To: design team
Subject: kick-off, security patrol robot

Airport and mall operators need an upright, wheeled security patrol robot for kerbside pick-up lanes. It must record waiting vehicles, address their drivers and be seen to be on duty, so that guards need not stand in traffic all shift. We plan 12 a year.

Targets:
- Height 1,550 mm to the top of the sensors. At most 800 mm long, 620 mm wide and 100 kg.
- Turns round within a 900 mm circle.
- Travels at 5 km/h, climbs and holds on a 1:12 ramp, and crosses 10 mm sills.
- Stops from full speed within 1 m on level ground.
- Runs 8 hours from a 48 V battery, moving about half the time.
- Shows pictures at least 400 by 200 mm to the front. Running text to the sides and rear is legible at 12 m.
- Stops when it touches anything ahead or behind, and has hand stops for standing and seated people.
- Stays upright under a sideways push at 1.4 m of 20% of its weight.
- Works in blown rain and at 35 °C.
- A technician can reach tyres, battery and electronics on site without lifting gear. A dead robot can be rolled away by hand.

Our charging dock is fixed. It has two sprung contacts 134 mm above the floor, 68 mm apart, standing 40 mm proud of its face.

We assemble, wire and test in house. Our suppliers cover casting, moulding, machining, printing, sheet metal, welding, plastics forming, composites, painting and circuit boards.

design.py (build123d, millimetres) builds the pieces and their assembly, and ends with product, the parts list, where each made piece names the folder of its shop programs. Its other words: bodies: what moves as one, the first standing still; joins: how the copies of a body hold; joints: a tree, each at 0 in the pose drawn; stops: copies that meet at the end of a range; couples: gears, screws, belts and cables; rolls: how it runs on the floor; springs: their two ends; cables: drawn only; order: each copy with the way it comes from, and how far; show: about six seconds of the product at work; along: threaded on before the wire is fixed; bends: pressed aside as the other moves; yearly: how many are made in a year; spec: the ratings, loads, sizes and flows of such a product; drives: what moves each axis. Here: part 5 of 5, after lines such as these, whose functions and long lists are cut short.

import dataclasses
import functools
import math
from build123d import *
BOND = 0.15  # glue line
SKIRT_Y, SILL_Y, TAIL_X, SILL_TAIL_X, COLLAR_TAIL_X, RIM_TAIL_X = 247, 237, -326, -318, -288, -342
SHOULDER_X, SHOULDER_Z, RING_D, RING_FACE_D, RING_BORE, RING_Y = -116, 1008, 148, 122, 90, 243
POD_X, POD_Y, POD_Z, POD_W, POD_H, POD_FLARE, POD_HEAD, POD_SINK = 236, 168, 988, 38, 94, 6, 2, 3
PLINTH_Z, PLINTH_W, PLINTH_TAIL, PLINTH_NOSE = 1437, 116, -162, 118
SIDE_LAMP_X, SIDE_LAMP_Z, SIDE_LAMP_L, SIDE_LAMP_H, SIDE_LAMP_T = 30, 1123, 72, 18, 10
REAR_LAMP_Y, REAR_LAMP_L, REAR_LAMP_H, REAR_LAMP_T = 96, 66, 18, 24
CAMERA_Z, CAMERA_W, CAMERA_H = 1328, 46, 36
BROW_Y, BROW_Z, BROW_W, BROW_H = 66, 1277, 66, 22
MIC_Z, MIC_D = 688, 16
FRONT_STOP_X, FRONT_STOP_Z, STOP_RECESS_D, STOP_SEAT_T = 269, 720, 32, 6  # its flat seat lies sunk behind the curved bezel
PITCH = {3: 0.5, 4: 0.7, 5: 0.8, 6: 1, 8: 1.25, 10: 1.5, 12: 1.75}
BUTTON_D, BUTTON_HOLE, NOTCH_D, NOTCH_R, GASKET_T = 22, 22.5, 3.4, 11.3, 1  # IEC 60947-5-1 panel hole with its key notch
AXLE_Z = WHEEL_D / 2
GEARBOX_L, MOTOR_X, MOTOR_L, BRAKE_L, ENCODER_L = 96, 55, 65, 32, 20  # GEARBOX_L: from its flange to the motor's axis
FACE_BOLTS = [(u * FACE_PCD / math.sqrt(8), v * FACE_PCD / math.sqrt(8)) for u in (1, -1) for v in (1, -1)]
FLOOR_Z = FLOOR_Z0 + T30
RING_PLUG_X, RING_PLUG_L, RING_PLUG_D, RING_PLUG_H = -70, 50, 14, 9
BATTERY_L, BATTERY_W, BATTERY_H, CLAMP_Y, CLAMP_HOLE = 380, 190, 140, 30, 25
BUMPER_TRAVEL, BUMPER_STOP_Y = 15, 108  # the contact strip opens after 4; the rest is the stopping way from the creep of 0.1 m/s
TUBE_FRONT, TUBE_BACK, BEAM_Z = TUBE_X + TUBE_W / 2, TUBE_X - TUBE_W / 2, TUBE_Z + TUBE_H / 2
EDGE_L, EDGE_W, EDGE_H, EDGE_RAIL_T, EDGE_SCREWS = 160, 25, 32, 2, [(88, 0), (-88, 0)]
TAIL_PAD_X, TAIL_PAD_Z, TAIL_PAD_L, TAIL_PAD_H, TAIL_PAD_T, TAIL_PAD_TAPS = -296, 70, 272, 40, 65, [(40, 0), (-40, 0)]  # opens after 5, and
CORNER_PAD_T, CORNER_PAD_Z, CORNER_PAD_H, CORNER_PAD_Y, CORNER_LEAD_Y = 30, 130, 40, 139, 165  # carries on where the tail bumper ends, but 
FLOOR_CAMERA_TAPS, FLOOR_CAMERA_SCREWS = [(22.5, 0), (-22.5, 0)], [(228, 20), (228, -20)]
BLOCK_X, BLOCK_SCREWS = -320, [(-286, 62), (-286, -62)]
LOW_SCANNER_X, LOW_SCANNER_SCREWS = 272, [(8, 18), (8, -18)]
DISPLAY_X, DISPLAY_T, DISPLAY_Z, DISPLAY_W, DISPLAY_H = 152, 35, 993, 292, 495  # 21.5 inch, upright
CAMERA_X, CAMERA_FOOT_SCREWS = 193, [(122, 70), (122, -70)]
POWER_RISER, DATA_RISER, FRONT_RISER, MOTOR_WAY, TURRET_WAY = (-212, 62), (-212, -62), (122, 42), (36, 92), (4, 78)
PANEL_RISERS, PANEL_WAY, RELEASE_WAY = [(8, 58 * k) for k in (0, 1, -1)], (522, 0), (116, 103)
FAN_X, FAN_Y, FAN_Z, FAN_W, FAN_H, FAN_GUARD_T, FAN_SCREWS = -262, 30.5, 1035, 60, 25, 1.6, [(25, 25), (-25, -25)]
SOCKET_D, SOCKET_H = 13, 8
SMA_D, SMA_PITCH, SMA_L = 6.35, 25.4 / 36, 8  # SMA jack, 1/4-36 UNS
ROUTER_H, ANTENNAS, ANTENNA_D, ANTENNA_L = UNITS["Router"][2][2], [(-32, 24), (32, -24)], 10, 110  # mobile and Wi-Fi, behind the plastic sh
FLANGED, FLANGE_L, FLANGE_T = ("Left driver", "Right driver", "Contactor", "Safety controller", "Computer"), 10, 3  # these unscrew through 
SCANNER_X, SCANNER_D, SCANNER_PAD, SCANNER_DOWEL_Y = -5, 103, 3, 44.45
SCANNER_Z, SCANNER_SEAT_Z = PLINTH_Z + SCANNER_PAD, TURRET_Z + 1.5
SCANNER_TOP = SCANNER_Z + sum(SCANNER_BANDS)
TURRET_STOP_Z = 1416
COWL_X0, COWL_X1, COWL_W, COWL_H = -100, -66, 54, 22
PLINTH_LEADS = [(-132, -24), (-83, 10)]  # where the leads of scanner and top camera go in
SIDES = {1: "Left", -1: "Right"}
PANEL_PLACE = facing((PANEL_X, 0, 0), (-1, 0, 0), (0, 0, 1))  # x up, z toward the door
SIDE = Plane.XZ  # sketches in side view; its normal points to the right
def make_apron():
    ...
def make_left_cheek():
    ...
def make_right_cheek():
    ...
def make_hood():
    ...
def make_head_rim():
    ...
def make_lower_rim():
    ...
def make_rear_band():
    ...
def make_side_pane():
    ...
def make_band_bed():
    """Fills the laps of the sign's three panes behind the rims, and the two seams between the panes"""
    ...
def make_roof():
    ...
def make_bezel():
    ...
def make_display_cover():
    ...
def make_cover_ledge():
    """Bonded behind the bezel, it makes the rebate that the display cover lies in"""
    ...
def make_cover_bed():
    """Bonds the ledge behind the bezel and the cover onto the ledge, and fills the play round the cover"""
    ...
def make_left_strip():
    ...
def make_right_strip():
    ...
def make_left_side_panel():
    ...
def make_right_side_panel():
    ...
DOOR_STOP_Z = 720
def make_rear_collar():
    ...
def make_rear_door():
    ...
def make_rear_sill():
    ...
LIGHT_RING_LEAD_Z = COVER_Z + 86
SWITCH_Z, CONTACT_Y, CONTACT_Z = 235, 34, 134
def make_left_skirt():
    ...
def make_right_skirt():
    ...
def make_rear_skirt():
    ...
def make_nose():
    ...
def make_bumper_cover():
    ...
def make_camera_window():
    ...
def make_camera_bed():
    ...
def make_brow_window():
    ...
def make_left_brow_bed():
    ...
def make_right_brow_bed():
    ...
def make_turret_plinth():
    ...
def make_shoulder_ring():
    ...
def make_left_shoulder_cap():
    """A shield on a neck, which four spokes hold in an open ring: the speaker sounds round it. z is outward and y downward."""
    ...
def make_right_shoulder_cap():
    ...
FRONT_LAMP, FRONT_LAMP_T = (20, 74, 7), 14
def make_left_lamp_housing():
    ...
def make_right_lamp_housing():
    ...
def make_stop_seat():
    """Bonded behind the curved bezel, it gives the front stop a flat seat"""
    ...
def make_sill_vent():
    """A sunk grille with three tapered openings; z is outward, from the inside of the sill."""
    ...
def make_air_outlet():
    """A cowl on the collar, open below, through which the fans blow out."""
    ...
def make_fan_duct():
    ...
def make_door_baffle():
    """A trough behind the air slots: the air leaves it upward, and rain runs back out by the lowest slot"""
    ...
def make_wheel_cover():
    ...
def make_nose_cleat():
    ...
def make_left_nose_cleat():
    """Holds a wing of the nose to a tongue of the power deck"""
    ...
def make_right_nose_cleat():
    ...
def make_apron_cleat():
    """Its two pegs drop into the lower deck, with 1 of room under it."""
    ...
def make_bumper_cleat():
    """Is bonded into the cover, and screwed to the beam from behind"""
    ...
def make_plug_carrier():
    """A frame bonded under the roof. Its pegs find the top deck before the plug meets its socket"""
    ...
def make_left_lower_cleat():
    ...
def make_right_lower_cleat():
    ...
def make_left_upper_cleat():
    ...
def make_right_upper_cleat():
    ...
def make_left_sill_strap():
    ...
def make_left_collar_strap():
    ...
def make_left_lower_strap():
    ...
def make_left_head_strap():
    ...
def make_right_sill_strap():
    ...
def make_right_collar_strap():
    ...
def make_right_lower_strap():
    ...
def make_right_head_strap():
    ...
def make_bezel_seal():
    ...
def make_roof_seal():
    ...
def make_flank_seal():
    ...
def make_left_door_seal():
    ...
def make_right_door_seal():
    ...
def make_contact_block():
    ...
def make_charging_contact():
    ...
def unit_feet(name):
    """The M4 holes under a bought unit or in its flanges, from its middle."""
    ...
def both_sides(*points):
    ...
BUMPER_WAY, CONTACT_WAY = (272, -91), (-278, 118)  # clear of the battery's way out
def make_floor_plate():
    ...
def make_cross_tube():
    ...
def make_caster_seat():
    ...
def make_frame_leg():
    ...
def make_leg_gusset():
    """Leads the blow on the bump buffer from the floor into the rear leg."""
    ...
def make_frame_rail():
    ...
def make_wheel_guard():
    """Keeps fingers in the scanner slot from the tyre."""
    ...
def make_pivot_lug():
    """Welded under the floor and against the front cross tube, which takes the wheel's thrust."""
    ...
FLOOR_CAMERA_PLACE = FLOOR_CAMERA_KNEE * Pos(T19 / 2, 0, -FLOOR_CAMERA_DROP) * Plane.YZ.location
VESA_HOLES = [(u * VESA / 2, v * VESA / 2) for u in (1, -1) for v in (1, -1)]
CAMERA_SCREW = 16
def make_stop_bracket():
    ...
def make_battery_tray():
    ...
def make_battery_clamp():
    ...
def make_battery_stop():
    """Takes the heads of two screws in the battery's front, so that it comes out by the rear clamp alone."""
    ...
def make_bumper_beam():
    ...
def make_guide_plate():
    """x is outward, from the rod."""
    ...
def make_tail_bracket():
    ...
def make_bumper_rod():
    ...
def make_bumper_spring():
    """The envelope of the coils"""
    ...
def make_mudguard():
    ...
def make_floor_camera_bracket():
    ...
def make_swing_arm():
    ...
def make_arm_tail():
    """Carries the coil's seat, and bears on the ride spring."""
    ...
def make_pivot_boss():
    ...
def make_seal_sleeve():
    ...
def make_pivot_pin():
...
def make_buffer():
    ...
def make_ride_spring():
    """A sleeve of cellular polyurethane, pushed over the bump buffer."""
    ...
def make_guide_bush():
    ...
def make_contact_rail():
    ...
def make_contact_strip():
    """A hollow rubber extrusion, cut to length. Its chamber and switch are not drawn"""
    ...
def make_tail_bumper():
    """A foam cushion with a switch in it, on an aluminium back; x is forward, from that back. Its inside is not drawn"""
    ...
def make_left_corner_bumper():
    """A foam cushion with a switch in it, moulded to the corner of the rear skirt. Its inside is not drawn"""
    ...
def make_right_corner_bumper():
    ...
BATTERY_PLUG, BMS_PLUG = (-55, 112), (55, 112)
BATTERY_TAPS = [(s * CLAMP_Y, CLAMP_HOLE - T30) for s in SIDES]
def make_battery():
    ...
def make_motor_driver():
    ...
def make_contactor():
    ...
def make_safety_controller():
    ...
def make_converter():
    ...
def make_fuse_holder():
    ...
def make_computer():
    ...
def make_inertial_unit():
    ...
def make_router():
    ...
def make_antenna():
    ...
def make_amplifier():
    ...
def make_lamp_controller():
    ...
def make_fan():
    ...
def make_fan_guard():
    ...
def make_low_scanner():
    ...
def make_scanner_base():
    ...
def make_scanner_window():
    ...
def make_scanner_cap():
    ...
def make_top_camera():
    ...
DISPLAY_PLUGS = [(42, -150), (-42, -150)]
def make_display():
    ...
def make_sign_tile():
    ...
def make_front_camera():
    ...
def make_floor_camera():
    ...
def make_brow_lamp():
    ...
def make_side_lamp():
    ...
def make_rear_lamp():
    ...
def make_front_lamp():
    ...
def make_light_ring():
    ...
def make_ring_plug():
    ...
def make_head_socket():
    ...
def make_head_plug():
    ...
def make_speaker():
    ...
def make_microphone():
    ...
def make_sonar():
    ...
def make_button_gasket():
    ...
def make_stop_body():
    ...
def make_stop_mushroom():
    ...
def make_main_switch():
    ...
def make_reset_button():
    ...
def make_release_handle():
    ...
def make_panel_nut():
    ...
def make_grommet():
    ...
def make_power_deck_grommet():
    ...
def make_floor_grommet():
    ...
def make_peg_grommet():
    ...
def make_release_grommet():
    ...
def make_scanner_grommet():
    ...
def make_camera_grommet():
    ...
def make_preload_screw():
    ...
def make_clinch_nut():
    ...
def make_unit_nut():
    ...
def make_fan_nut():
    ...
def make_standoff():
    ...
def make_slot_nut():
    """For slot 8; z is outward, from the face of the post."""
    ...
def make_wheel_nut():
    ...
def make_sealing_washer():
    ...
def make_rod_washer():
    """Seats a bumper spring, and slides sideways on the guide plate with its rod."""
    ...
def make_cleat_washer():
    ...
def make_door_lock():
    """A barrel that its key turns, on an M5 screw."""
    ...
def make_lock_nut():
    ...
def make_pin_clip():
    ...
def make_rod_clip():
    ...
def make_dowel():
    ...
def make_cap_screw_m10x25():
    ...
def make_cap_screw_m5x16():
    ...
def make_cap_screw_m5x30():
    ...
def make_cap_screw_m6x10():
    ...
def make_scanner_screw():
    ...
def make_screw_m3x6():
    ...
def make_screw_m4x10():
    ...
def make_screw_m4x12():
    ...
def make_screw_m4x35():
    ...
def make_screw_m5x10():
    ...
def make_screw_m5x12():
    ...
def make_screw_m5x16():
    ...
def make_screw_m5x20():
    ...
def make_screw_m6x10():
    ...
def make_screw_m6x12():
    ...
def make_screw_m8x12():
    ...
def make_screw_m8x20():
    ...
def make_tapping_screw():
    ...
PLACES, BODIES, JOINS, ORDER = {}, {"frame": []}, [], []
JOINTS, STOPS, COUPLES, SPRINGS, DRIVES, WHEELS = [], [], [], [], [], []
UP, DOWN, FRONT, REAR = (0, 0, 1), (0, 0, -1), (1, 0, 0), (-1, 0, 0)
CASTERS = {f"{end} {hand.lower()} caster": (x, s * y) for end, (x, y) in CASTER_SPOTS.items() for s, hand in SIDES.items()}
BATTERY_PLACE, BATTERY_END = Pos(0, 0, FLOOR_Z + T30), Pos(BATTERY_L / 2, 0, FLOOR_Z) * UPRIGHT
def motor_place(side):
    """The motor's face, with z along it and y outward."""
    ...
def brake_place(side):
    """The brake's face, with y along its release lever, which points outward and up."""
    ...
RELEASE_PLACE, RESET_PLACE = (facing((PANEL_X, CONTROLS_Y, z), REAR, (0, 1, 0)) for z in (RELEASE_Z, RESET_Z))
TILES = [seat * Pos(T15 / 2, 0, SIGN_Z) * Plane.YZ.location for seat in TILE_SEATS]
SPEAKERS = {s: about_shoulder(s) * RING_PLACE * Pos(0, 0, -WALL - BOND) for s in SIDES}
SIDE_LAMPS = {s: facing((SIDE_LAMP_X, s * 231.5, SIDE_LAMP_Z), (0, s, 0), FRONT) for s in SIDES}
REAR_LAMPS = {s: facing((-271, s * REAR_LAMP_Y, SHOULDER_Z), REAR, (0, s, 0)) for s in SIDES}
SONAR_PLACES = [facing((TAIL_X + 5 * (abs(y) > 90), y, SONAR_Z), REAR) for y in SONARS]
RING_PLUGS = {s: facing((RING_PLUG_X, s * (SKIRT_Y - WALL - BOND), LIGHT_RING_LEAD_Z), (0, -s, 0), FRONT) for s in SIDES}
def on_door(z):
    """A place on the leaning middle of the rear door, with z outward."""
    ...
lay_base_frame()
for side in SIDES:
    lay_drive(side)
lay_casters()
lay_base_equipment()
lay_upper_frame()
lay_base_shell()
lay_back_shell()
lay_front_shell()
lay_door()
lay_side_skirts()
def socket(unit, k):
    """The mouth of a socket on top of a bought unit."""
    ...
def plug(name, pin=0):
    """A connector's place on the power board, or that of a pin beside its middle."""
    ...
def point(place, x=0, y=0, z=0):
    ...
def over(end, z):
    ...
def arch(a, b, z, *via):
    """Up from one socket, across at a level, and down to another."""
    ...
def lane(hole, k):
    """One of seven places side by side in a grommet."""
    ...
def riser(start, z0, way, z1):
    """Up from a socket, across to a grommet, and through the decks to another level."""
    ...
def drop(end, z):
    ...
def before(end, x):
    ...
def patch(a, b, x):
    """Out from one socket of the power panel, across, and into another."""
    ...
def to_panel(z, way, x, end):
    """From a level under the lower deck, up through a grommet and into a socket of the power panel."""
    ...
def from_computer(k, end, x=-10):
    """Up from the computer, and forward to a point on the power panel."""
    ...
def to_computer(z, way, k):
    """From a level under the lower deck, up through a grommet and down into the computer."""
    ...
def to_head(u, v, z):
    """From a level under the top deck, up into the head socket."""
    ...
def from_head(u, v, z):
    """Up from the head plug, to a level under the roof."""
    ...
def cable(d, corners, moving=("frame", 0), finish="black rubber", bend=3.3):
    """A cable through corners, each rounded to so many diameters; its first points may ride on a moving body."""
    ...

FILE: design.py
def harness():
    red, grey = "red plastic", "grey plastic"
    left_front, right_front = both_sides(FRONT_RISER)
    right_way = both_sides(TURRET_WAY)[1]
    middle, left, right = PANEL_RISERS
    switch_x, battery = TAIL_X + 44, BATTERY_PLACE * Pos(-BATTERY_L / 2 - 12, *BATTERY_PLUG)
    plus, minus, bms = point(battery, y=8), point(battery, y=-8), point(BATTERY_PLACE, -BATTERY_L / 2 - SOCKET_H, *BMS_PLUG)
    scanner_in, camera_in = PLINTH_LEADS
    display = [(DISPLAY_X - SOCKET_H, y, DISPLAY_Z + v) for y, v in DISPLAY_PLUGS]
    safety = [socket("Safety controller", k) for k in range(18)]
    through_panel = [point(PANEL_PLACE, *lane(PANEL_WAY, k), -24) for k in range(7)]
    dock = {s: [(BLOCK_X, s * CONTACT_Y, CONTACT_Z), *[(CONTACT_WAY[0] - 4 * s, y, CONTACT_Z) for y in (s * CONTACT_Y, CONTACT_WAY[1])]] for s in SIDES}
    edge, eye, tail_way = (BUMPER_WAY[0] + 1, BUMPER_WAY[1] - 3), (BUMPER_WAY[0] - 2, BUMPER_WAY[1] + 4), (CONTACT_WAY[0], CONTACT_WAY[1] + 5)
    sonars = [(point(place, z=-30), point(place, z=-52)) for place in SONAR_PLACES]
    cables = [
        # 48 V
        cable(7, [minus, before(minus, -258), (-258, minus[1], 345), *to_panel(345, lane(middle, 4), -8, plug("supply", -3.6))]),
        cable(7, [plus, before(plus, -226), (-240, -84, 250), *drop(socket("Fuse holder", 0), 250)], finish=red),
        cable(7, [socket("Fuse holder", 1), over(socket("Fuse holder", 1), SWITCH_Z), (-232, -5, SWITCH_Z), (switch_x, -5, SWITCH_Z)], finish=red),
        cable(7, [(switch_x, 5, SWITCH_Z), (-245, 5, SWITCH_Z), over(lane(POWER_RISER, 2), SWITCH_Z), over(lane(POWER_RISER, 2), 345), *to_panel(345, lane(middle, 3), -8, plug("supply", 3.6))], finish=red),
        cable(8, patch(plug("drive"), socket("Contactor", 0), -22), finish=red),
        cable(4, patch(plug("precharge"), socket("Contactor", 4), -32), finish=red),
        *[cable(5, [*drop(socket(f"Converter {volts}", 0), z)[::-1], *to_panel(z, way, -14, plug(volts))], finish=red)
          for volts, z, way in (("24 V", 370, lane(left, 0)), ("12 V", 370, lane(middle, 1)), ("5 V", 370, lane(middle, 0)))],
        # charge
        cable(4, [*dock[1], over(dock[1][-1], 200), (-255, 0, SWITCH_Z - 7), (switch_x, 0, SWITCH_Z - 7)], finish=red),
        cable(4, [(switch_x, 0, SWITCH_Z + 7), (-258, 0, SWITCH_Z + 7), (-258, 0, 356), *to_panel(356, lane(right, 2), -12, plug("charge", 2.5))], finish=red),
        cable(4, [*dock[-1], over(dock[-1][-1], 364), *to_panel(364, lane(right, 6), -12, plug("charge", -2.5))]),
        cable(3, from_computer(7, plug("docked")), finish=grey),
        cable(4, [bms, before(bms, lane(POWER_RISER, 3)[0]), *to_computer(295, lane(POWER_RISER, 3), 16)], finish=grey),
        # stop circuit
        cable(4, [*drop(socket("Converter 24 V", 3), 392)[::-1], (112, 70, 392), *to_panel(392, lane(middle, 2), -20, safety[5])], finish=red),
        cable(4, [(edge[0], -EDGE_L / 2, BEAM_Z), over(edge, BEAM_Z), over(edge, 176), (228, -96, 176), (228, -96, 386), *to_panel(386, lane(middle, 6), -20, safety[3])]),
        cable(4, [(LOW_SCANNER_X - 2, -31, FLOOR_Z + 13), (LOW_SCANNER_X - 2, -44, FLOOR_Z + 13), (228, -88, FLOOR_Z + 13), (228, -88, 392), *to_panel(392, lane(middle, 5), -20, safety[2])]),
        cable(4, patch(safety[4], socket("Contactor", 3), -26)),
        cable(3, patch(safety[1], plug("precharge coil"), -2)),
        cable(4, from_computer(15, safety[7]), finish=grey),
        cable(5, [safety[6], before(safety[6], -60), (-150, -30, 640), point(on_door(DOOR_STOP_Z), z=-70), point(on_door(DOOR_STOP_Z), z=-40)]),
        cable(5, [safety[8], before(safety[8], -30), over(lane(POWER_RISER, 4), safety[8][2]), over(lane(POWER_RISER, 4), 1120), *to_head(-5, 0, 1180)]),
        cable(4, [(TAIL_PAD_X - 4, tail_way[1], TAIL_PAD_Z + TAIL_PAD_H / 2), (TAIL_PAD_X - 4, tail_way[1], 112), over(tail_way, 140), over(tail_way, 372), (-190, 70, 372), *to_panel(372, lane(left, 4), -20, safety[16])]),
        cable(4, [*sonars[-1], over(sonars[-1][1], 380), (-190, 70, 380), *to_panel(380, lane(left, 6), -20, safety[15])], finish=grey),
        *[cable(3, [*a, *b[::-1]], finish=grey) for a, b in zip(sonars, sonars[1:])],
        *[cable(3, [(-309, s * CORNER_LEAD_Y, CORNER_PAD_Z), (-292, s * CORNER_LEAD_Y, CORNER_PAD_Z), (-292, s * CORNER_LEAD_Y, TAIL_PAD_Z), (TAIL_PAD_X - 2, s * TAIL_PAD_L / 2, TAIL_PAD_Z)]) for s in SIDES],
        *[cable(3, [point(place, 0, -6, -40), point(place, 0, -6, -reach), over(point(place, z=-reach), z), (-4, end[1], z), before(end, -4), end])
          for place, reach, z, end in ((RESET_PLACE, 52, 896, safety[10]), (RELEASE_PLACE, 58, 902, safety[9]))],
        # 24, 12 and 5 V
        cable(5, [*drop(socket("Converter 24 V", 1), 384)[::-1], *to_computer(384, lane(left, 3), 8)], finish=red),
        cable(4, [*riser(socket("Converter 24 V", 2), 380, lane(left_front, 0), 1000), *drop(socket("Amplifier", 1), 1000)], finish=red),
        cable(5, [*riser(socket("Converter 12 V", 1), 375, lane(left_front, 6), display[0][2]), display[0]], finish=red),
        cable(5, [*riser(socket("Converter 12 V", 2), 385, lane(left_front, 3), 990), *drop(socket("Lamp controller", 3), 990)], finish=red),
        cable(5, [*riser(socket("Converter 5 V", 1), 380, lane(right_front, 2), 1100), point(TILES[10], z=-60), point(TILES[10], z=-8)], finish=red),
        cable(4, arch(socket("Lamp controller", 9), socket("Router", 1), 988)),
        # data
        cable(4, [socket("Lamp controller", 11), over(socket("Lamp controller", 11), 1120), point(TILES[10], 5, 0, -50), point(TILES[10], 5, 0, -8)], finish=grey),
        cable(5, [(LOW_SCANNER_X + 2, -31, FLOOR_Z + 13), (LOW_SCANNER_X + 2, -50, FLOOR_Z + 13), (234, -104, FLOOR_Z + 13), (234, -104, 376), *to_computer(376, lane(right, 4), 0)], finish=grey),
        cable(4, [point(FLOOR_CAMERA_PLACE, -45, 0, 20), (eye[0], -62, point(FLOOR_CAMERA_PLACE, z=20)[2]), (eye[0], -62, 94), over(eye, 112), over(eye, 176), (228, -112, 176),
                  (228, -112, 382), *to_computer(382, lane(right, 3), 1)], finish=grey),
        cable(5, [*from_computer(2, through_panel[4]), (110, display[1][1], 560), before(display[1], 110), display[1]], finish=grey),
        cable(4, [*from_computer(3, through_panel[5]), over(lane(right_front, 1), 570), over(lane(right_front, 1), 1120), over(lane(right_way, 0), 1190), over(lane(right_way, 0), CAMERA_Z),
                  (150, 0, CAMERA_Z), (CAMERA_X, 0, CAMERA_Z)], finish=grey),
        cable(4, [*riser(socket("Computer", 4), 502, (40, 0), 472), *drop(socket("Inertial unit", 0), 472)], finish=grey),
        cable(3, [*riser(socket("Computer", 10), 530, lane(DATA_RISER, 3), 1120), *to_head(-5, -20, 1180)], finish=grey),
        cable(3, [*riser(socket("Computer", 17), 530, lane(POWER_RISER, 0), 1120), *to_head(5, 10, 1180)]),
        cable(5, [*riser(socket("Computer", 9), 560, lane(DATA_RISER, 5), 1120), *to_head(5, -10, 1180)]),
        cable(5, [*riser(socket("Computer", 11), 550, lane(DATA_RISER, 6), 995), *drop(socket("Router", 0), 995)], finish=grey),
        cable(4, [*riser(socket("Computer", 12), 570, lane(DATA_RISER, 1), 1005), *drop(socket("Lamp controller", 10), 1005)], finish=grey),
        cable(4, [*riser(socket("Computer", 13), 580, lane(DATA_RISER, 2), 990), *drop(socket("Amplifier", 0), 990)], finish=grey),
        cable(4, from_computer(14, socket("Right driver", 3)), finish=grey),
        cable(4, patch(socket("Right driver", 3), socket("Left driver", 3), -40), finish=grey),
        # in the front shell: clipped to its inside, and clear of the frame as it lifts
        cable(5, [*from_head(-5, 0, 1325), (-100, 0, 1360), (-103, 0, TURRET_STOP_Z - 4), (PLINTH_TAIL + 40, 0, TURRET_STOP_Z - 4)]),
        cable(5, [*from_head(5, -10, 1320), over(scanner_in, 1350), over(scanner_in, SCANNER_Z + 24), (COWL_X0 - 4, -8, SCANNER_Z + 9), (SCANNER_X - 58, -8, SCANNER_Z + 9)]),
        cable(3, [*from_head(5, 10, 1320), over(camera_in, 1360), over(camera_in, PLINTH_Z + COWL_H + 6), (SCANNER_X - 58, camera_in[1], SCANNER_TOP + 5), (SCANNER_X, camera_in[1], SCANNER_TOP + 5)]),
        cable(3, [*from_head(-5, -20, 1326), (-140, -50, 1330), (-110, -120, 1355), (20, -152, 1368), (162, -153, 1340), (162, -153, MIC_Z), (190, -151, MIC_Z), (212, -123, MIC_Z), (252, -72, MIC_Z), (265, -30, MIC_Z),
                  (265, -MIC_D / 2, MIC_Z)], finish=grey),
        cable(3, [*from_head(-5, 20, 1326), (-140, 50, 1330), (-110, 120, 1355), (20, 152, 1368), (162, 153, 1340), (162, 153, MIC_Z), (190, 151, MIC_Z), (212, 123, MIC_Z), (252, 72, MIC_Z), (265, 30, MIC_Z),
                  (265, 14, MIC_Z), (216, 14, MIC_Z), (216, 0, FRONT_STOP_Z), (FRONT_STOP_X - 40, 0, FRONT_STOP_Z)]),
    ]
    chain = [*TILES[:5:-1], *TILES[:6]]
    cables += [cable(4, [point(a, 5, 0, -8), point(a, 5, 0, -26), point(b, -5, 0, -26), point(b, -5, 0, -8)], finish=grey) for b, a in zip(chain, chain[1:])]
    for s, hand in SIDES.items():
        arm, motor, way, driver = f"{hand.lower()} arm", motor_place(s), (MOTOR_WAY[0], s * (MOTOR_WAY[1] + 10)), f"{hand} driver"
        power, encoder, lever = point(motor, 0, PLUG_R, MOTOR_PLUG_Z), point(motor, 0, PLUG_R - 6, MOTOR_L + BRAKE_L + 8), point(brake_place(s), y=RELEASE_R)
        turret_way, release_way, panel_riser = lane((TURRET_WAY[0], s * TURRET_WAY[1]), 6), (RELEASE_WAY[0], s * RELEASE_WAY[1]), PANEL_RISERS[s]
        fan = (FAN_X + FAN_H, s * FAN_Y + 24, FAN_Z - 24)
        cables += [
            # motor with its brake, encoder and hand release: each has a bow of slack over the swing arm
            cable(7, [power, (power[0], s * 112, AXLE_Z), (power[0] - 6, s * 114, 185), (0, s * 116, 215), (way[0] + 6, way[1], 262), (way[0] + 6, way[1], 335),
                      *to_panel(392, lane(panel_riser, s % 6), -14, socket(driver, s < 0))], (arm, 3), "orange plastic"),
            cable(4, [encoder, (encoder[0], s * 87, AXLE_Z), (110, s * 87, AXLE_Z + 20), (52, s * 112, AXLE_Z + 20), (46, s * 114, 180), (-20, s * 116, 215), (way[0] - 5, way[1], 268), (way[0] - 5, way[1], 328),
                      *to_panel(360, lane(panel_riser, -s % 6), -8, safety[15 + 2 * s])], (arm, 5), grey),
            cable(4, patch(safety[13 + s], socket(driver, s > 0), -36), finish=grey),
            cable(5, [lever, before(lever, 82), (38, s * 109, 120), (38, s * 109, 235), over(release_way, 280), over(release_way, 600), point(RELEASE_PLACE, 5 * s, 3, -84), point(RELEASE_PLACE, 5 * s, 3, -40)],
                  (arm, 3), bend=7),
            cable(8, patch(socket("Contactor", 1 + (s < 0)), socket(driver, 2), -30), finish=red),
            cable(5, patch(safety[11 * (s > 0)], socket(driver, 4), -24)),
            cable(3, [socket("Lamp controller", 14), over(socket("Lamp controller", 14), fan[2]), before(fan, -190), fan]),
            # lamps and speakers
            cable(3, [*drop(socket("Lamp controller", 3 + 3 * s), 1110)[::-1], *to_head(-5, 30 * s, 1170)]),
            cable(3, [*from_head(-5, 30 * s, 1320), (-140, s * 62, 1324), (-112, s * 132, 1350), (20, s * 168, 1358), (122, s * 186, 1340), (122, s * 206, SIDE_LAMP_Z),
                      *[point(SIDE_LAMPS[s], 26, 0, -SIDE_LAMP_T - reach) for reach in (13, 0)]]),
            cable(3, [*drop(socket("Lamp controller", 3 + 2 * s), 1120)[::-1], *to_head(5, 22 * s, 1180)]),
            cable(3, [*from_head(5, 22 * s, 1320), (-140, s * 56, 1324), (-111, s * 126, 1353), (20, s * 160, 1364), (145, s * POD_Y, 1345), (145, s * POD_Y, POD_Z), (POD_X - POD_SINK - FRONT_LAMP_T, s * POD_Y, POD_Z)]),
            cable(3, [*riser(socket("Lamp controller", 3 + s), 1160, turret_way, BROW_Z), (150, s * BROW_Y, BROW_Z), (CAMERA_X, s * BROW_Y, BROW_Z)]),
            cable(3, [socket("Lamp controller", 10 + 2 * s), over(socket("Lamp controller", 10 + 2 * s), 1020), (-195, s * 78, 1020), point(REAR_LAMPS[s], z=-50), point(REAR_LAMPS[s], z=-REAR_LAMP_T)]),
            # the ring's lead has 200 of slack, so that the skirt comes off before its plug is parted
            cable(3, [*riser(socket("Lamp controller", 10 + 3 * s), 985, (-4, s * 180), 240), (-130, s * 180, 240), point(RING_PLUGS[s], -65, 0, RING_PLUG_H), point(RING_PLUGS[s], -RING_PLUG_L / 2, 0, RING_PLUG_H)]),
            cable(3, [point(RING_PLUGS[s], RING_PLUG_L / 2, 0, RING_PLUG_H), point(RING_PLUGS[s], -RING_PLUG_X, 0, RING_PLUG_H), (0, s * (SKIRT_Y + BOND), LIGHT_RING_LEAD_Z)]),
            cable(3, [socket("Amplifier", 2 + (s < 0)), over(socket("Amplifier", 2 + (s < 0)), SHOULDER_Z), point(SPEAKERS[s], z=-42)]),
        ]
    return cables


def copies(name, piece):
    return [place * piece for place in PLACES[name]]


if __name__ == "__main__":
    assembly = Compound(children=[
        *copies("Floor plate", make_floor_plate()),  # Floor plate
        *copies("Clinch nut", make_clinch_nut()),  # Clinch nut
        *copies("Cross tube", make_cross_tube()),  # Cross tube
        *copies("Pivot lug", make_pivot_lug()),  # Pivot lug
        *copies("Caster seat", make_caster_seat()),  # Caster seat
        *copies("Wheel guard", make_wheel_guard()),  # Wheel guard
        *copies("Mudguard", make_mudguard()),  # Mudguard
        *copies("Battery tray", make_battery_tray()),  # Battery tray
        *copies("Frame leg", make_frame_leg()),  # Frame leg
        *copies("Leg gusset", make_leg_gusset()),  # Leg gusset
        *copies("Frame rail", make_frame_rail()),  # Frame rail
        *copies("Dowel", make_dowel()),  # Dowel
        *copies("Caster wheel", make_caster_wheel()),  # Caster wheel
        *copies("Caster plate", make_caster_plate()),  # Caster plate
        *copies("Caster fork", make_caster_fork()),  # Caster fork
        *copies("Caster link", make_caster_link()),  # Caster link
        *copies("Caster spring", make_caster_spring()),  # Caster spring
        *copies("Screw M8x12", make_screw_m8x12()),  # Screw M8x12
        *copies("Axle", make_axle()),  # Axle
        *copies("Bearing inner ring", make_bearing_inner_ring()),  # Bearing inner ring
        *copies("Bearing outer ring", make_bearing_outer_ring()),  # Bearing outer ring
        *copies("Bearing housing", make_bearing_housing()),  # Bearing housing
        *copies("Seal sleeve", make_seal_sleeve()),  # Seal sleeve
        *copies("Lip seal", make_lip_seal()),  # Lip seal
        *copies("Key", make_key()),  # Key
        *copies("Swing arm", make_swing_arm()),  # Swing arm
        *copies("Pivot boss", make_pivot_boss()),  # Pivot boss
        *copies("Arm tail", make_arm_tail()),  # Arm tail
        *copies("Pivot bush", make_pivot_bush()),  # Pivot bush
        *copies("Spring seat", make_spring_seat()),  # Spring seat
        *copies("Cap screw M10x25", make_cap_screw_m10x25()),  # Cap screw M10x25
        *copies("Gearbox input", make_gearbox_input()),  # Gearbox input
        *copies("Gearbox output", make_gearbox_output()),  # Gearbox output
        *copies("Gearbox case", make_gearbox_case()),  # Gearbox case
        *copies("Cap screw M5x30", make_cap_screw_m5x30()),  # Cap screw M5x30
        *copies("Motor stator", make_motor_stator()),  # Motor stator
        *copies("Motor rotor", make_motor_rotor()),  # Motor rotor
        *copies("Motor brake", make_motor_brake()),  # Motor brake
        *copies("Motor encoder", make_motor_encoder()),  # Motor encoder
        *copies("Cap screw M5x16", make_cap_screw_m5x16()),  # Cap screw M5x16
        *copies("Wheel hub", make_wheel_hub()),  # Wheel hub
        *copies("Tyre", make_tyre()),  # Tyre
        *copies("Wheel nut", make_wheel_nut()),  # Wheel nut
        *copies("Preload screw", make_preload_screw()),  # Preload screw
        *copies("Lock nut", make_lock_nut()),  # Lock nut
        *copies("Arm spring", make_arm_spring()),  # Arm spring
        *copies("Buffer", make_buffer()),  # Buffer
        *copies("Ride spring", make_ride_spring()),  # Ride spring
        *copies("Pivot pin", make_pivot_pin()),  # Pivot pin
        *copies("Pin clip", make_pin_clip()),  # Pin clip
        *copies("Stop bracket", make_stop_bracket()),  # Stop bracket
        *copies("Screw M5x10", make_screw_m5x10()),  # Screw M5x10
        *copies("Floor grommet", make_floor_grommet()),  # Floor grommet
        *copies("Contact block", make_contact_block()),  # Contact block
        *copies("Charging contact", make_charging_contact()),  # Charging contact
        *copies("Tapping screw", make_tapping_screw()),  # Tapping screw
        *copies("Battery stop", make_battery_stop()),  # Battery stop
        *copies("Screw M5x12", make_screw_m5x12()),  # Screw M5x12
        *copies("Low scanner", make_low_scanner()),  # Low scanner
        *copies("Fuse holder", make_fuse_holder()),  # Fuse holder
        *copies("Screw M4x10", make_screw_m4x10()),  # Screw M4x10
        *copies("Bumper beam", make_bumper_beam()),  # Bumper beam
        *copies("Contact strip", make_contact_strip()),  # Contact strip
        *copies("Contact rail", make_contact_rail()),  # Contact rail
        *copies("Guide bush", make_guide_bush()),  # Guide bush
        *copies("Guide plate", make_guide_plate()),  # Guide plate
        *copies("Rod washer", make_rod_washer()),  # Rod washer
        *copies("Bumper rod", make_bumper_rod()),  # Bumper rod
        *copies("Bumper spring", make_bumper_spring()),  # Bumper spring
        *copies("Rod clip", make_rod_clip()),  # Rod clip
        *copies("Bumper cleat", make_bumper_cleat()),  # Bumper cleat
        *copies("Floor camera bracket", make_floor_camera_bracket()),  # Floor camera bracket
        *copies("Floor camera", make_floor_camera()),  # Floor camera
        *copies("Tail bracket", make_tail_bracket()),  # Tail bracket
        *copies("Tail bumper", make_tail_bumper()),  # Tail bumper
        *copies("Left corner bumper", make_left_corner_bumper()),  # Left corner bumper
        *copies("Right corner bumper", make_right_corner_bumper()),  # Right corner bumper
        *copies("Lower deck", make_lower_deck()),  # Lower deck
        *copies("Grommet", make_grommet()),  # Grommet
        *copies("Fan nut", make_fan_nut()),  # Fan nut
        *copies("Unit nut", make_unit_nut()),  # Unit nut
        *copies("Deck angle", make_deck_angle()),  # Deck angle
        *copies("Computer", make_computer()),  # Computer
        *copies("Inertial unit", make_inertial_unit()),  # Inertial unit
        *copies("Fan", make_fan()),  # Fan
        *copies("Fan guard", make_fan_guard()),  # Fan guard
        *copies("Screw M4x35", make_screw_m4x35()),  # Screw M4x35
        *copies("Middle deck", make_middle_deck()),  # Middle deck
        *copies("Door bracket", make_door_bracket()),  # Door bracket
        *copies("Router", make_router()),  # Router
        *copies("Antenna", make_antenna()),  # Antenna
        *copies("Amplifier", make_amplifier()),  # Amplifier
        *copies("Lamp controller", make_lamp_controller()),  # Lamp controller
        *copies("Top deck", make_top_deck()),  # Top deck
        *copies("Shell bracket", make_shell_bracket()),  # Shell bracket
        *copies("Sign carrier", make_sign_carrier()),  # Sign carrier
        *copies("Sign tile", make_sign_tile()),  # Sign tile
        *copies("Screw M3x6", make_screw_m3x6()),  # Screw M3x6
        *copies("Camera bracket", make_camera_bracket()),  # Camera bracket
        *copies("Front camera", make_front_camera()),  # Front camera
        *copies("Brow lamp", make_brow_lamp()),  # Brow lamp
        *copies("Turret rod", make_turret_rod()),  # Turret rod
        *copies("Turret plate", make_turret_plate()),  # Turret plate
        *copies("Roof bracket", make_roof_bracket()),  # Roof bracket
        *copies("Power panel", make_power_panel()),  # Power panel
        *copies("Safety controller", make_safety_controller()),  # Safety controller
        *copies("Release handle", make_release_handle()),  # Release handle
        *copies("Reset button", make_reset_button()),  # Reset button
        *copies("Screw M5x16", make_screw_m5x16()),  # Screw M5x16
        *copies("Power deck", make_power_deck()),  # Power deck
        *copies("Power deck grommet", make_power_deck_grommet()),  # Power deck grommet
        *copies("Release grommet", make_release_grommet()),  # Release grommet
        *copies("Standoff", make_standoff()),  # Standoff
        *copies("Power board", make_power_board()),  # Power board
        *copies("Motor driver", make_motor_driver()),  # Motor driver
        *copies("Contactor", make_contactor()),  # Contactor
        *copies("Converter 24 V", make_converter()),  # Converter 24 V
        *copies("Converter 12 V", make_converter()),  # Converter 12 V
        *copies("Converter 5 V", make_converter()),  # Converter 5 V
        *copies("Screw M4x12", make_screw_m4x12()),  # Screw M4x12
        *copies("Post", make_post()),  # Post
        *copies("Screw M8x20", make_screw_m8x20()),  # Screw M8x20
        *copies("Slot nut", make_slot_nut()),  # Slot nut
        *copies("Post foot", make_post_foot()),  # Post foot
        *copies("Screw M6x12", make_screw_m6x12()),  # Screw M6x12
        *copies("Side brace", make_side_brace()),  # Side brace
        *copies("Screw M6x10", make_screw_m6x10()),  # Screw M6x10
        *copies("Display bracket", make_display_bracket()),  # Display bracket
        *copies("Display", make_display()),  # Display
        *copies("Light shield", make_light_shield()),  # Light shield
        *copies("Left skirt", make_left_skirt()),  # Left skirt
        *copies("Skirt peg", make_skirt_peg()),  # Skirt peg
        *copies("Skirt keeper", make_skirt_keeper()),  # Skirt keeper
        *copies("Peg grommet", make_peg_grommet()),  # Peg grommet
        *copies("Ring plug", make_ring_plug()),  # Ring plug
        *copies("Light ring", make_light_ring()),  # Light ring
        *copies("Wheel cover", make_wheel_cover()),  # Wheel cover
        *copies("Right skirt", make_right_skirt()),  # Right skirt
        *copies("Bumper cover", make_bumper_cover()),  # Bumper cover
        *copies("Nose", make_nose()),  # Nose
        *copies("Nose cleat", make_nose_cleat()),  # Nose cleat
        *copies("Left nose cleat", make_left_nose_cleat()),  # Left nose cleat
        *copies("Right nose cleat", make_right_nose_cleat()),  # Right nose cleat
        *copies("Cleat washer", make_cleat_washer()),  # Cleat washer
        *copies("Apron", make_apron()),  # Apron
        *copies("Apron cleat", make_apron_cleat()),  # Apron cleat
        *copies("Left strip", make_left_strip()),  # Left strip
        *copies("Sill vent", make_sill_vent()),  # Sill vent
        *copies("Left side panel", make_left_side_panel()),  # Left side panel
        *copies("Shoulder ring", make_shoulder_ring()),  # Shoulder ring
        *copies("Speaker", make_speaker()),  # Speaker
        *copies("Left shoulder cap", make_left_shoulder_cap()),  # Left shoulder cap
        *copies("Left cheek", make_left_cheek()),  # Left cheek
        *copies("Blue lamp", make_side_lamp()),  # Blue lamp
        *copies("Side pane", make_side_pane()),  # Side pane
        *copies("Right strip", make_right_strip()),  # Right strip
        *copies("Right side panel", make_right_side_panel()),  # Right side panel
        *copies("Right shoulder cap", make_right_shoulder_cap()),  # Right shoulder cap
        *copies("Right cheek", make_right_cheek()),  # Right cheek
        *copies("Red lamp", make_side_lamp()),  # Red lamp
        *copies("Battery", make_battery()),  # Battery
        *copies("Cap screw M6x10", make_cap_screw_m6x10()),  # Cap screw M6x10
        *copies("Battery clamp", make_battery_clamp()),  # Battery clamp
        *copies("Rear skirt", make_rear_skirt()),  # Rear skirt
        *copies("Sonar", make_sonar()),  # Sonar
        *copies("Button gasket", make_button_gasket()),  # Button gasket
        *copies("Main switch", make_main_switch()),  # Main switch
        *copies("Panel nut", make_panel_nut()),  # Panel nut
        *copies("Rear sill", make_rear_sill()),  # Rear sill
        *copies("Collar bracket", make_collar_bracket()),  # Collar bracket
        *copies("Rear collar", make_rear_collar()),  # Rear collar
        *copies("Rear lamp", make_rear_lamp()),  # Rear lamp
        *copies("Lower rim", make_lower_rim()),  # Lower rim
        *copies("Head rim", make_head_rim()),  # Head rim
        *copies("Rear band", make_rear_band()),  # Rear band
        *copies("Turret plinth", make_turret_plinth()),  # Turret plinth
        *copies("Scanner grommet", make_scanner_grommet()),  # Scanner grommet
        *copies("Camera grommet", make_camera_grommet()),  # Camera grommet
        *copies("Stop body", make_stop_body()),  # Stop body
        *copies("Stop mushroom", make_stop_mushroom()),  # Stop mushroom
        *copies("Roof", make_roof()),  # Roof
        *copies("Plug carrier", make_plug_carrier()),  # Plug carrier
        *copies("Head plug", make_head_plug()),  # Head plug
        *copies("Head socket", make_head_socket()),  # Head socket
        *copies("Scanner base", make_scanner_base()),  # Scanner base
        *copies("Scanner window", make_scanner_window()),  # Scanner window
        *copies("Scanner cap", make_scanner_cap()),  # Scanner cap
        *copies("Scanner screw", make_scanner_screw()),  # Scanner screw
        *copies("Top camera", make_top_camera()),  # Top camera
        *copies("Hood", make_hood()),  # Hood
        *copies("Bezel", make_bezel()),  # Bezel
        *copies("Display cover", make_display_cover()),  # Display cover
        *copies("Camera window", make_camera_window()),  # Camera window
        *copies("Brow window", make_brow_window()),  # Brow window
        *copies("Left lamp housing", make_left_lamp_housing()),  # Left lamp housing
        *copies("Right lamp housing", make_right_lamp_housing()),  # Right lamp housing
        *copies("Stop seat", make_stop_seat()),  # Stop seat
        *copies("Microphone", make_microphone()),  # Microphone
        *copies("Front lamp", make_front_lamp()),  # Front lamp
        *copies("Left lower cleat", make_left_lower_cleat()),  # Left lower cleat
        *copies("Left upper cleat", make_left_upper_cleat()),  # Left upper cleat
        *copies("Right lower cleat", make_right_lower_cleat()),  # Right lower cleat
        *copies("Right upper cleat", make_right_upper_cleat()),  # Right upper cleat
        *copies("Left sill strap", make_left_sill_strap()),  # Left sill strap
        *copies("Right sill strap", make_right_sill_strap()),  # Right sill strap
        *copies("Left collar strap", make_left_collar_strap()),  # Left collar strap
        *copies("Right collar strap", make_right_collar_strap()),  # Right collar strap
        *copies("Left lower strap", make_left_lower_strap()),  # Left lower strap
        *copies("Right lower strap", make_right_lower_strap()),  # Right lower strap
        *copies("Left head strap", make_left_head_strap()),  # Left head strap
        *copies("Right head strap", make_right_head_strap()),  # Right head strap
        *copies("Air outlet", make_air_outlet()),  # Air outlet
        *copies("Fan duct", make_fan_duct()),  # Fan duct
        *copies("Left door seal", make_left_door_seal()),  # Left door seal
        *copies("Right door seal", make_right_door_seal()),  # Right door seal
        *copies("Flank seal", make_flank_seal()),  # Flank seal
        *copies("Roof seal", make_roof_seal()),  # Roof seal
        *copies("Bezel seal", make_bezel_seal()),  # Bezel seal
        *copies("Cover ledge", make_cover_ledge()),  # Cover ledge
        *copies("Cover bed", make_cover_bed()),  # Cover bed
        *copies("Camera bed", make_camera_bed()),  # Camera bed
        *copies("Left brow bed", make_left_brow_bed()),  # Left brow bed
        *copies("Right brow bed", make_right_brow_bed()),  # Right brow bed
        *copies("Band bed", make_band_bed()),  # Band bed
        *copies("Screw M5x20", make_screw_m5x20()),  # Screw M5x20
        *copies("Rear door", make_rear_door()),  # Rear door
        *copies("Door hook", make_door_hook()),  # Door hook
        *copies("Door baffle", make_door_baffle()),  # Door baffle
        *copies("Door lock", make_door_lock()),  # Door lock
        *copies("Sealing washer", make_sealing_washer()),  # Sealing washer
    ])


ORANGE, NAVY, BLACK = "#f4581c paint", "#1b2456 paint", "#101012 paint"


def made(material, finish, *names):
    return {name: {"folder": name.lower().replace(" ", "_").replace("-", "_"), "material": material, "finish": finish} for name in names}


def bought(name, material, finish, grams, threads=()):
    return {"bought": name, "material": material, "finish": finish, "grams": grams, **({"threads": list(threads)} if threads else {})}


def tapped(d, points, start, end, plane=Plane.XY, male=False, pitch=None):
    return [{"male": male, "d": d, "pitch": pitch or PITCH[d], "from": tuple(plane.from_local_coords((u, v, start))), "to": tuple(plane.from_local_coords((u, v, end)))} for u, v in points]

def cased(unit, name, grams, finish="black anodised aluminium"):
    return bought(name, "aluminium", finish, grams, () if unit in FLANGED else tapped(4, unit_feet(unit), 0, 10))


MIDDLE = [(0, 0)]
SERVO = "brushless servo motor 48 V 200 W 3000 rpm 0.64 Nm IP65, 60 mm flange, with 1 Nm spring brake, hand release and 1024-line safety-rated sine encoder"
GEARBOX = "right-angle planetary gearbox 20:1, size 60, hollow output 20 with keyway, clamping input hub 14"
CASTER = "spring-loaded swivel caster 75 x 25, polyurethane wheel, sealed races, rubber spring 15 N/mm with 12 mm of travel, 75 kg on its stop"
SCANNER = "16-line laser scanner 12 V 8 W IP67"
STOP = "emergency stop button 22 mm, twist release, 2 NC contacts 48 V 3 A"
EDGE = "safety contact edge 25 x 32 in its carrier rail, normally closed, 24 V"
DRAWER = "blind-mate drawer connector, 36 contacts 48 V 3 A with shielded pairs, insert floating 2 mm"

product = {
    "name": "Security patrol robot",
    "yearly": 12,
    "pieces": {
        **made("ABS", ORANGE, "Apron", "Left cheek", "Right cheek", "Hood", "Head rim", "Lower rim", "Left side panel", "Right side panel", "Rear door", "Nose", "Bumper cover"),
        **made("ABS", NAVY, "Roof", "Left strip", "Right strip", "Rear collar", "Rear sill", "Left skirt", "Right skirt", "Rear skirt"),
        **made("ABS", BLACK, "Bezel", "Cover ledge"),
        **made("PC", "clear", "Display cover"),
        **made("acrylic", "clear", "Rear band", "Side pane", "Camera window", "Brow window"),
        **made("PA12", NAVY, "Turret plinth", "Shoulder ring", "Left shoulder cap", "Right shoulder cap", "Sill vent", "Wheel cover", "Air outlet"),
        **made("PA12", BLACK, "Left lamp housing", "Right lamp housing", "Stop seat"),
        **made("PA12", "dark grey plastic", "Nose cleat", "Apron cleat", "Bumper cleat", "Left lower cleat", "Right lower cleat", "Left upper cleat", "Right upper cleat", "Contact block",
               "Left nose cleat", "Right nose cleat", "Fan duct", "Door baffle", "Skirt peg", "Plug carrier", *[name for name in PLACES if name.endswith(" strap")]),
        **made("copper", "nickel", "Charging contact"),
        **made("mild steel S235", "black paint", "Floor plate", "Cross tube", "Caster seat", "Frame leg", "Frame rail", "Pivot lug", "Battery tray", "Battery clamp", "Stop bracket", "Bumper beam",
               "Battery stop", "Wheel guard", "Mudguard", "Leg gusset", "Swing arm", "Arm tail", "Pivot boss", "Tail bracket"),
        **made("stainless steel 303", "stainless steel", "Axle", "Pivot pin", "Seal sleeve", "Bumper rod"),
        **made("aluminium 6061-T6", "aluminium", "Bearing housing", "Wheel hub", "Spring seat", "Turret rod"),
        **made("aluminium 6063-T6", "aluminium", "Post"),
        **made("aluminium 5052-H32", "aluminium", "Power deck", "Lower deck", "Middle deck", "Top deck", "Turret plate", "Shell bracket", "Collar bracket", "Door bracket", "Door hook", "Deck angle", "Display bracket",
               "Power panel", "Side brace", "Roof bracket", "Skirt keeper"),
        **made("aluminium 5052-H32", "black paint", "Camera bracket", "Floor camera bracket", "Sign carrier", "Light shield"),
        **made("acetal (POM)", "black plastic", "Guide plate"),
        **made("spring steel", "zinc steel", "Arm spring", "Bumper spring"),
        **made("FR4", "green plastic", "Power board"),
        "Motor stator": bought(SERVO, "aluminium", "black paint", 720),
        "Motor rotor": bought(SERVO, "steel", "steel", 280),
        "Motor brake": bought(SERVO, "steel", "dark grey paint", 380),
        "Motor encoder": bought(SERVO, "plastic", "black plastic", 70),
        "Gearbox case": bought(GEARBOX, "aluminium", "aluminium", 1050, tapped(5, FACE_BOLTS, 0, -12) + tapped(5, FACE_BOLTS, MOTOR_X, MOTOR_X - 12, MOTOR_AXIS)),
        "Gearbox output": bought(GEARBOX, "steel", "steel", 520),
        "Gearbox input": bought(GEARBOX, "steel", "steel", 130, tapped(5, HUB_SCREW, -0.75, -13, SIDE)),
        "Bearing inner ring": {"bought": "BEARING 6204"},
        "Bearing outer ring": {"bought": "BEARING 6204"},
        "Lip seal": bought("shaft seal DIN 3760 25 x 40 x 7", "rubber NBR", "black rubber", 8),
        "Pivot bush": bought("flanged sintered bronze bush 16 x 20 x 16", "sintered bronze", "bronze", 17),
        "Key": bought("parallel key DIN 6885 A 6 x 6 x 18", "steel", "steel", 5),
        "Tyre": bought("press-on solid rubber tyre 200 x 50 on 160", "rubber NR", "black rubber", 680),
        "Caster plate": bought(CASTER, "steel", "zinc steel", 270),
        "Caster fork": bought(CASTER, "steel", "black paint", 300),
        "Caster link": bought(CASTER, "steel", "black paint", 100),
        "Caster spring": bought(CASTER, "rubber NR", "black rubber", 16),
        "Caster wheel": bought(CASTER, "polyurethane", "black plastic", 130),
        "Buffer": bought("rubber buffer 20 x 18 with M5 stud", "rubber NR", "black rubber", 12, tapped(5, MIDDLE, 0, -6, male=True)),
        "Ride spring": bought("cellular polyurethane spring, 36 across, bore 18, free length 49, 35 N/mm, 32 of travel", "foam", "#d8c070 plastic", 20),
        "Guide bush": bought("flanged polymer plain bush 13 x 15 x 6", "acetal (POM)", "dark grey plastic", 0.5),
        "Contact rail": bought(EDGE, "aluminium", "aluminium", 30),
        "Contact strip": bought(EDGE, "rubber EPDM", "black rubber", 40),
        "Tail bumper": bought("foam safety bumper 272 x 40 x 65 on an aluminium back, normally closed, 24 V", "foam", "black rubber", 295, tapped(5, TAIL_PAD_TAPS, 0, -10, Plane.YZ)),
        **{f"{hand} corner bumper": bought(f"foam safety bumper 40 high and 30 thick, moulded to the {hand.lower()} rear corner, opens after 5 of 15 travel, adhesive back, normally closed, 24 V", "foam", "black rubber", 70)
           for hand in SIDES.values()},
        "Battery": bought("lithium battery pack 48 V 30 Ah IP65 with BMS protection, thermistor and CAN port", "steel", "dark grey paint", 13000,
                          [hole for s in (1, -1) for hole in tapped(6, BATTERY_TAPS, s * BATTERY_L / 2, s * (BATTERY_L / 2 - 12), Plane.YZ)]),
        "Fuse holder": cased("Fuse holder", "fuse holder with fuse 58 V 30 A", 70, "black plastic"),
        "Main switch": bought("rotary main switch 22 mm, two poles, 48 V 32 A", "plastic", "black plastic", 90, tapped(BUTTON_D, MIDDLE, -3, -44, male=True, pitch=1.5)),
        "Contactor": cased("Contactor", "DC contactor 48 V 50 A with mirror contact, coil 24 V 2 W", 280, "black plastic"),
        "Motor driver": cased("Left driver", "servo driver 48 V 10 A, 20 A peak, CAN, with brake output and two safe-torque-off inputs", 380),
        "Safety controller": cased("Safety controller", "configurable safety controller 24 V 3 W, two channels, with reset, contactor feedback, and safe speed and direction monitoring of two encoders", 380, "yellow plastic"),
        "Reset button": bought("push button 22 mm, 1 NO contact 24 V", "plastic", "blue plastic", 35, tapped(BUTTON_D, MIDDLE, -3, -40, male=True, pitch=1.5)),
        "Release handle": bought("twist-lock pull handle with two Bowden cables and a 24 V position switch", "steel", "red plastic", 320, tapped(BUTTON_D, MIDDLE, -3, -40, male=True, pitch=1.5)),
        "Converter 24 V": cased("Converter 24 V", "DC-DC converter 48 V to 24 V 5 A", 280, "aluminium"),
        "Converter 12 V": cased("Converter 12 V", "DC-DC converter 48 V to 12 V 10 A", 280, "aluminium"),
        "Converter 5 V": cased("Converter 5 V", "DC-DC converter 48 V to 5 V 10 A", 280, "aluminium"),
        "Computer": cased("Computer", "fanless computer 24 V 30 W with CAN, digital inputs and powered sensor ports", 2100),
        "Inertial unit": cased("Inertial unit", "inertial unit 5 V 0.5 W", 60),
        "Router": bought("mobile and Wi-Fi router 12 V 4 W", "aluminium", "grey paint", 260,
                         tapped(4, unit_feet("Router"), 0, 10) + tapped(SMA_D, ANTENNAS, ROUTER_H, ROUTER_H + SMA_L, male=True, pitch=SMA_PITCH)),
        "Antenna": bought("stub antenna 700 to 2700 MHz, SMA", "plastic", "black plastic", 12, tapped(SMA_D, MIDDLE, 0, SMA_L + 2, pitch=SMA_PITCH)),
        "Amplifier": cased("Amplifier", "audio amplifier 24 V, two channels", 240),
        "Lamp controller": cased("Lamp controller", "lamp and sign controller 12 V, 12 outputs of 1 A", 320, "grey paint"),
        "Fan": bought("fan 60 x 25, 12 V 1.5 W", "plastic", "black plastic", 60),
        "Fan guard": bought("wire finger guard for a 60 mm fan", "steel", "nickel", 8),
        "Low scanner": bought("flat laser scanner 270 degrees with warning and protective field outputs, 12 V 3.6 W", "plastic", "black plastic", 130, tapped(4, LOW_SCANNER_SCREWS, 0, 10)),
        "Scanner base": bought(SCANNER, "aluminium", "aluminium", 330, tapped(6.35, MIDDLE, 0, 8, pitch=1.27)),
        "Scanner window": bought(SCANNER, "plastic", "#141c38 plastic", 380),
        "Scanner cap": bought(SCANNER, "aluminium", "#4a5060 paint", 120),
        "Top camera": bought("USB camera 5 V 1 W on an adhesive foot", "plastic", "black plastic", 75),
        "Floor camera": bought("depth camera 87 x 58 degrees, USB 5 V 3 W IP65", "aluminium", "aluminium", 115, tapped(3, FLOOR_CAMERA_TAPS, 0, 7)),
        "Front camera": bought("colour and time-of-flight depth camera module, 100 degrees, 5 V 4 W", "aluminium", "black plastic", 70, tapped(3, [(s * CAMERA_SCREW, 0) for s in SIDES], 0, 7)),
        "Display": bought("open-frame display 21.5 inch, 12 V 25 W, VESA 100", "steel", "#23262c plastic", 4600, tapped(4, VESA_HOLES, 0, 10, Plane.YZ)),
        "Sign tile": bought("red LED dot-matrix tile 8 x 8, 10 mm pitch, 5 V 1 W", "plastic", "#1c1214 plastic", 65, tapped(3, TILE_HOLES, 0, 7)),
        "Brow lamp": bought("white and red LED lamp 12 V 1 W", "plastic", "#d8dcf0 plastic", 35, tapped(3, [(s * CAMERA_SCREW, 0) for s in SIDES], 0, 7)),
        "Front lamp": bought("white LED lamp 12 V 1 W IP67", "plastic", "white plastic", 25),
        "Red lamp": bought("red LED marker lamp 12 V 1 W IP67", "plastic", "#ff2a30 plastic", 30),
        "Blue lamp": bought("blue LED marker lamp 12 V 1 W IP67", "plastic", "#2050ff plastic", 30),
        "Rear lamp": bought("red LED tail lamp 12 V 1 W IP67", "plastic", "#e01818 plastic", 28),
        "Light ring": bought("LED ring lamp 196 mm, 12 V 1 W IP67", "plastic", "#3a48a8 plastic", 45),
        "Ring plug": bought("in-line connector, 2 poles, 12 V 3 A IP67, in an adhesive holder", "plastic", "black plastic", 12),
        "Head plug": bought(f"plug half of a {DRAWER}", "plastic", "black plastic", 60),
        "Head socket": bought(f"socket half of a {DRAWER}", "plastic", "black plastic", 60),
        "Speaker": bought("weatherproof speaker 90 mm, 8 ohm", "steel", "black paint", 380),
        "Microphone": bought("microphone capsule 16 mm in a sleeve", "plastic", "black plastic", 5),
        "Sonar": bought("safety-rated ultrasonic sensor 18 mm in a sleeve, with chained safe outputs, 24 V 0.2 W", "plastic", "black plastic", 15),
        "Stop body": bought(STOP, "plastic", "black plastic", 40, tapped(BUTTON_D, MIDDLE, -3, -40, male=True, pitch=1.5)),
        "Stop mushroom": bought(STOP, "plastic", "#c8202c plastic", 12),
        "Panel nut": bought("panel nut M22 x 1.5", "brass", "nickel", 8, tapped(BUTTON_D, MIDDLE, 0, 5, pitch=1.5)),
        "Grommet": bought("rubber grommet 36 bore for 3 mm sheet", "rubber EPDM", "black rubber", 4),
        "Power deck grommet": bought("rubber grommet 36 bore for 5 mm sheet", "rubber EPDM", "black rubber", 5),
        "Floor grommet": bought("rubber grommet 16 bore for 3 mm sheet", "rubber EPDM", "black rubber", 2),
        "Peg grommet": bought("rubber grommet for a 16 mm panel peg, for 3 mm sheet", "rubber EPDM", "black rubber", 2),
        "Release grommet": bought("rubber grommet 16 bore for 5 mm sheet", "rubber EPDM", "black rubber", 2),
        "Scanner grommet": bought("split sealing cord-grip grommet for a 5 mm cable in a 20 mm hole", "rubber EPDM", "black rubber", 3),
        "Camera grommet": bought("split sealing cord-grip grommet for a 3 mm cable in a 20 mm hole", "rubber EPDM", "black rubber", 3),
        "Button gasket": bought("gasket for a 22 mm panel switch", "rubber EPDM", "black rubber", 0.3),
        "Slot nut": bought("slot nut M6 for slot 8", "steel", "zinc steel", 9, tapped(6, MIDDLE, -0.6, -7.8)),
        "Post foot": bought("die-cast gusset bracket 36 x 36 x 28 for 30 x 30 profile", "aluminium", "aluminium", 28),
        "Scanner screw": bought("socket cap screw 1/4-20 UNC x 3/4", "stainless steel", "stainless steel", 7, tapped(6.35, MIDDLE, 0, -19.05, male=True, pitch=1.27)),
        "Tapping screw": {"bought": "TAPPING 3.5x13"},
        **{name: {"bought": f"{'ISO4762' if name.startswith('Cap') else 'ISO7380'} {name.split()[-1]}"} for name in PLACES if name.startswith(("Screw M", "Cap screw M"))},
        "Preload screw": {"bought": "ISO4017 M10x90"},
        "Clinch nut": {"bought": "CLINCH M5"},
        "Unit nut": {"bought": "CLINCH M4"},
        "Fan nut": {"bought": "INSERT M4x6"},
        "Standoff": {"bought": "STANDOFF M3x12"},
        "Wheel nut": bought("flange nut with nylon insert DIN 6926 M12", "steel", "zinc steel", 24, tapped(AXLE_THREAD, MIDDLE, 0, 16.1)),
        "Sealing washer": bought("sealing washer 5.2 x 10 x 1", "rubber EPDM", "black rubber", 0.1),
        "Door lock": bought("screw lock 16 mm for a tubular key, M5 x 12", "brass", "chrome", 15, tapped(5, MIDDLE, 0, -12, male=True)),
        "Roof seal": bought("polyurethane glazing adhesive, 8 mm bead, 1.6 m", "rubber", "black rubber", 90),
        "Bezel seal": bought("polyurethane glazing adhesive, 8 mm bead, 2.1 m", "rubber", "black rubber", 120),
        **{f"{name} bed": bought(f"polyurethane glazing adhesive, {name.lower()} bed", "rubber", "black rubber", grams)
           for name, grams in (("Cover", 50), ("Camera", 2), ("Left brow", 3), ("Right brow", 3), ("Band", 110))},
        "Flank seal": bought("EPDM sponge cord 12 mm, 2.2 m", "foam", "black rubber", 75),
        **{f"{hand} door seal": bought(f"EPDM sponge cord 10 mm, 0.56 m, for the {hand.lower()} jamb", "foam", "black rubber", 13) for hand in SIDES.values()},
        "Lock nut": {"bought": "ISO4032 M10"},
        "Pin clip": {"bought": "DIN6799 12"},
        "Rod clip": {"bought": "DIN6799 9"},
        "Rod washer": {"bought": "ISO7089 M12"},
        "Cleat washer": bought("large washer ISO 7093 5.3 x 15 x 1.2", "steel", "zinc steel", 1.5),
        "Dowel": {"bought": "ISO2338 8x16"},
    },
    "bodies": BODIES,
    "joins": JOINS,
    "joints": JOINTS,  # the arms' minus side is droop, for dips and ramps
    "stops": STOPS,
    "couples": COUPLES,
    "springs": SPRINGS,
    "bends": [["Contact strip-1", "Bumper beam-1"]],
    "drives": DRIVES,
    # It also steers and turns on the spot by running its two wheels at different speeds; only straight runs are listed
    "rolls": {"along": FRONT, "wheels": WHEELS},
    # Battery and dock have a red and a black lead. Every other cable has all its cores in one sheath; keyed plugs and ties are not drawn
    #   48 V 30 A: battery, fuse, main switch, power board. The battery's BMS reports charge, current and temperature to the computer by CAN.
    #   Charge, 5 A: contacts, the main switch's second pole, a 7 A fuse and diodes, so the contacts are dead until docked. A divider of 11 k
    #     across them is the load by which the dock knows the robot, and tells the computer that it is docked.
    #   48 V drive, 10 A rated and 18 A peak, in 2.5 mm2: 20 A fuse, contactor, both drivers; a relay precharges them through 47 ohm. Each driver
    #     feeds its motor and brake by the orange lead; the grey encoder lead reaches it through the safety controller. CAN runs from the computer to the right one and on.
    #   Stop circuit, 24 V 0.5 A: the safety controller reads the stop buttons on two channels, the front one in series with the turret's,
    #     the contact strip, the tail bumper in series with the two corner bumpers, the low scanner's fields,
    #     the chain of four sonars, both encoders, the release handle's switch and the contactor's mirror contact, and reports to the computer. It feeds the sonars,
    #     the drivers' logic, their stop and safe-torque-off inputs, and the contactor's coil. A stop button ramps the drives down at 2 m/s2, then cuts torque and
    #     contactor, and the brakes fall in; this holds until the reset button behind the door is pressed. The release handle opens both brakes by hand.
    #     It allows only a creep of 0.1 m/s while either wheel runs backward or the scanner's warning field is taken, no wheel forward after the protective field
    #     or the front bumper, and none backward after the sonars or the tail bumper. A wheel that breaks its limit trips the same stop as a button.
    #     The dock stands lower than the sonars, and its contacts reach in over the tail bumper.
    #   24 V 5 A: computer, safety controller and amplifier. The computer's ports feed and read both scanners, three cameras, microphone
    #     and inertial unit; the amplifier drives the two speakers.
    #   12 V 10 A: display and lamp controller, which feeds the router, both fans, and the side, rear, brow, front and ring lamps.
    #   Head socket and plug carry the front shell's nine leads: two stop buttons, which the plug links in series, top scanner, top camera, microphone, and the side and front lamps.
    #   5 V 10 A: the eleven sign tiles, in a chain; the lamp controller's data lead joins it at the first tile.
    "cables": harness(),
    "order": ORDER,
    "show": [
        {"move": {"roll": 900}, "seconds": 2},
        {"move": {"bumper.slide": -BUMPER_TRAVEL}, "seconds": 0.25},
        {"move": {"bumper.slide": 0}, "seconds": 0.25},
        {"light": True, "seconds": 0.5},
        {"move": {"left arm": 6, "right arm": 6, **{f"{name} link": 8 for name in CASTERS}}, "seconds": 0.5},
        {"move": {"left arm": 0, "right arm": 0, **{f"{name} link": 0 for name in CASTERS}}, "seconds": 0.5},
        {"move": {f"{name} swivel": 180 for name in CASTERS}, "seconds": 0.7},
        {"move": {"roll": 0}, "seconds": 2},
    ],
    "spec": {"size": [None, None, 1550], "grams": 90000, "volts": 48, "run_hours": 8},  # the mass is an estimate
}
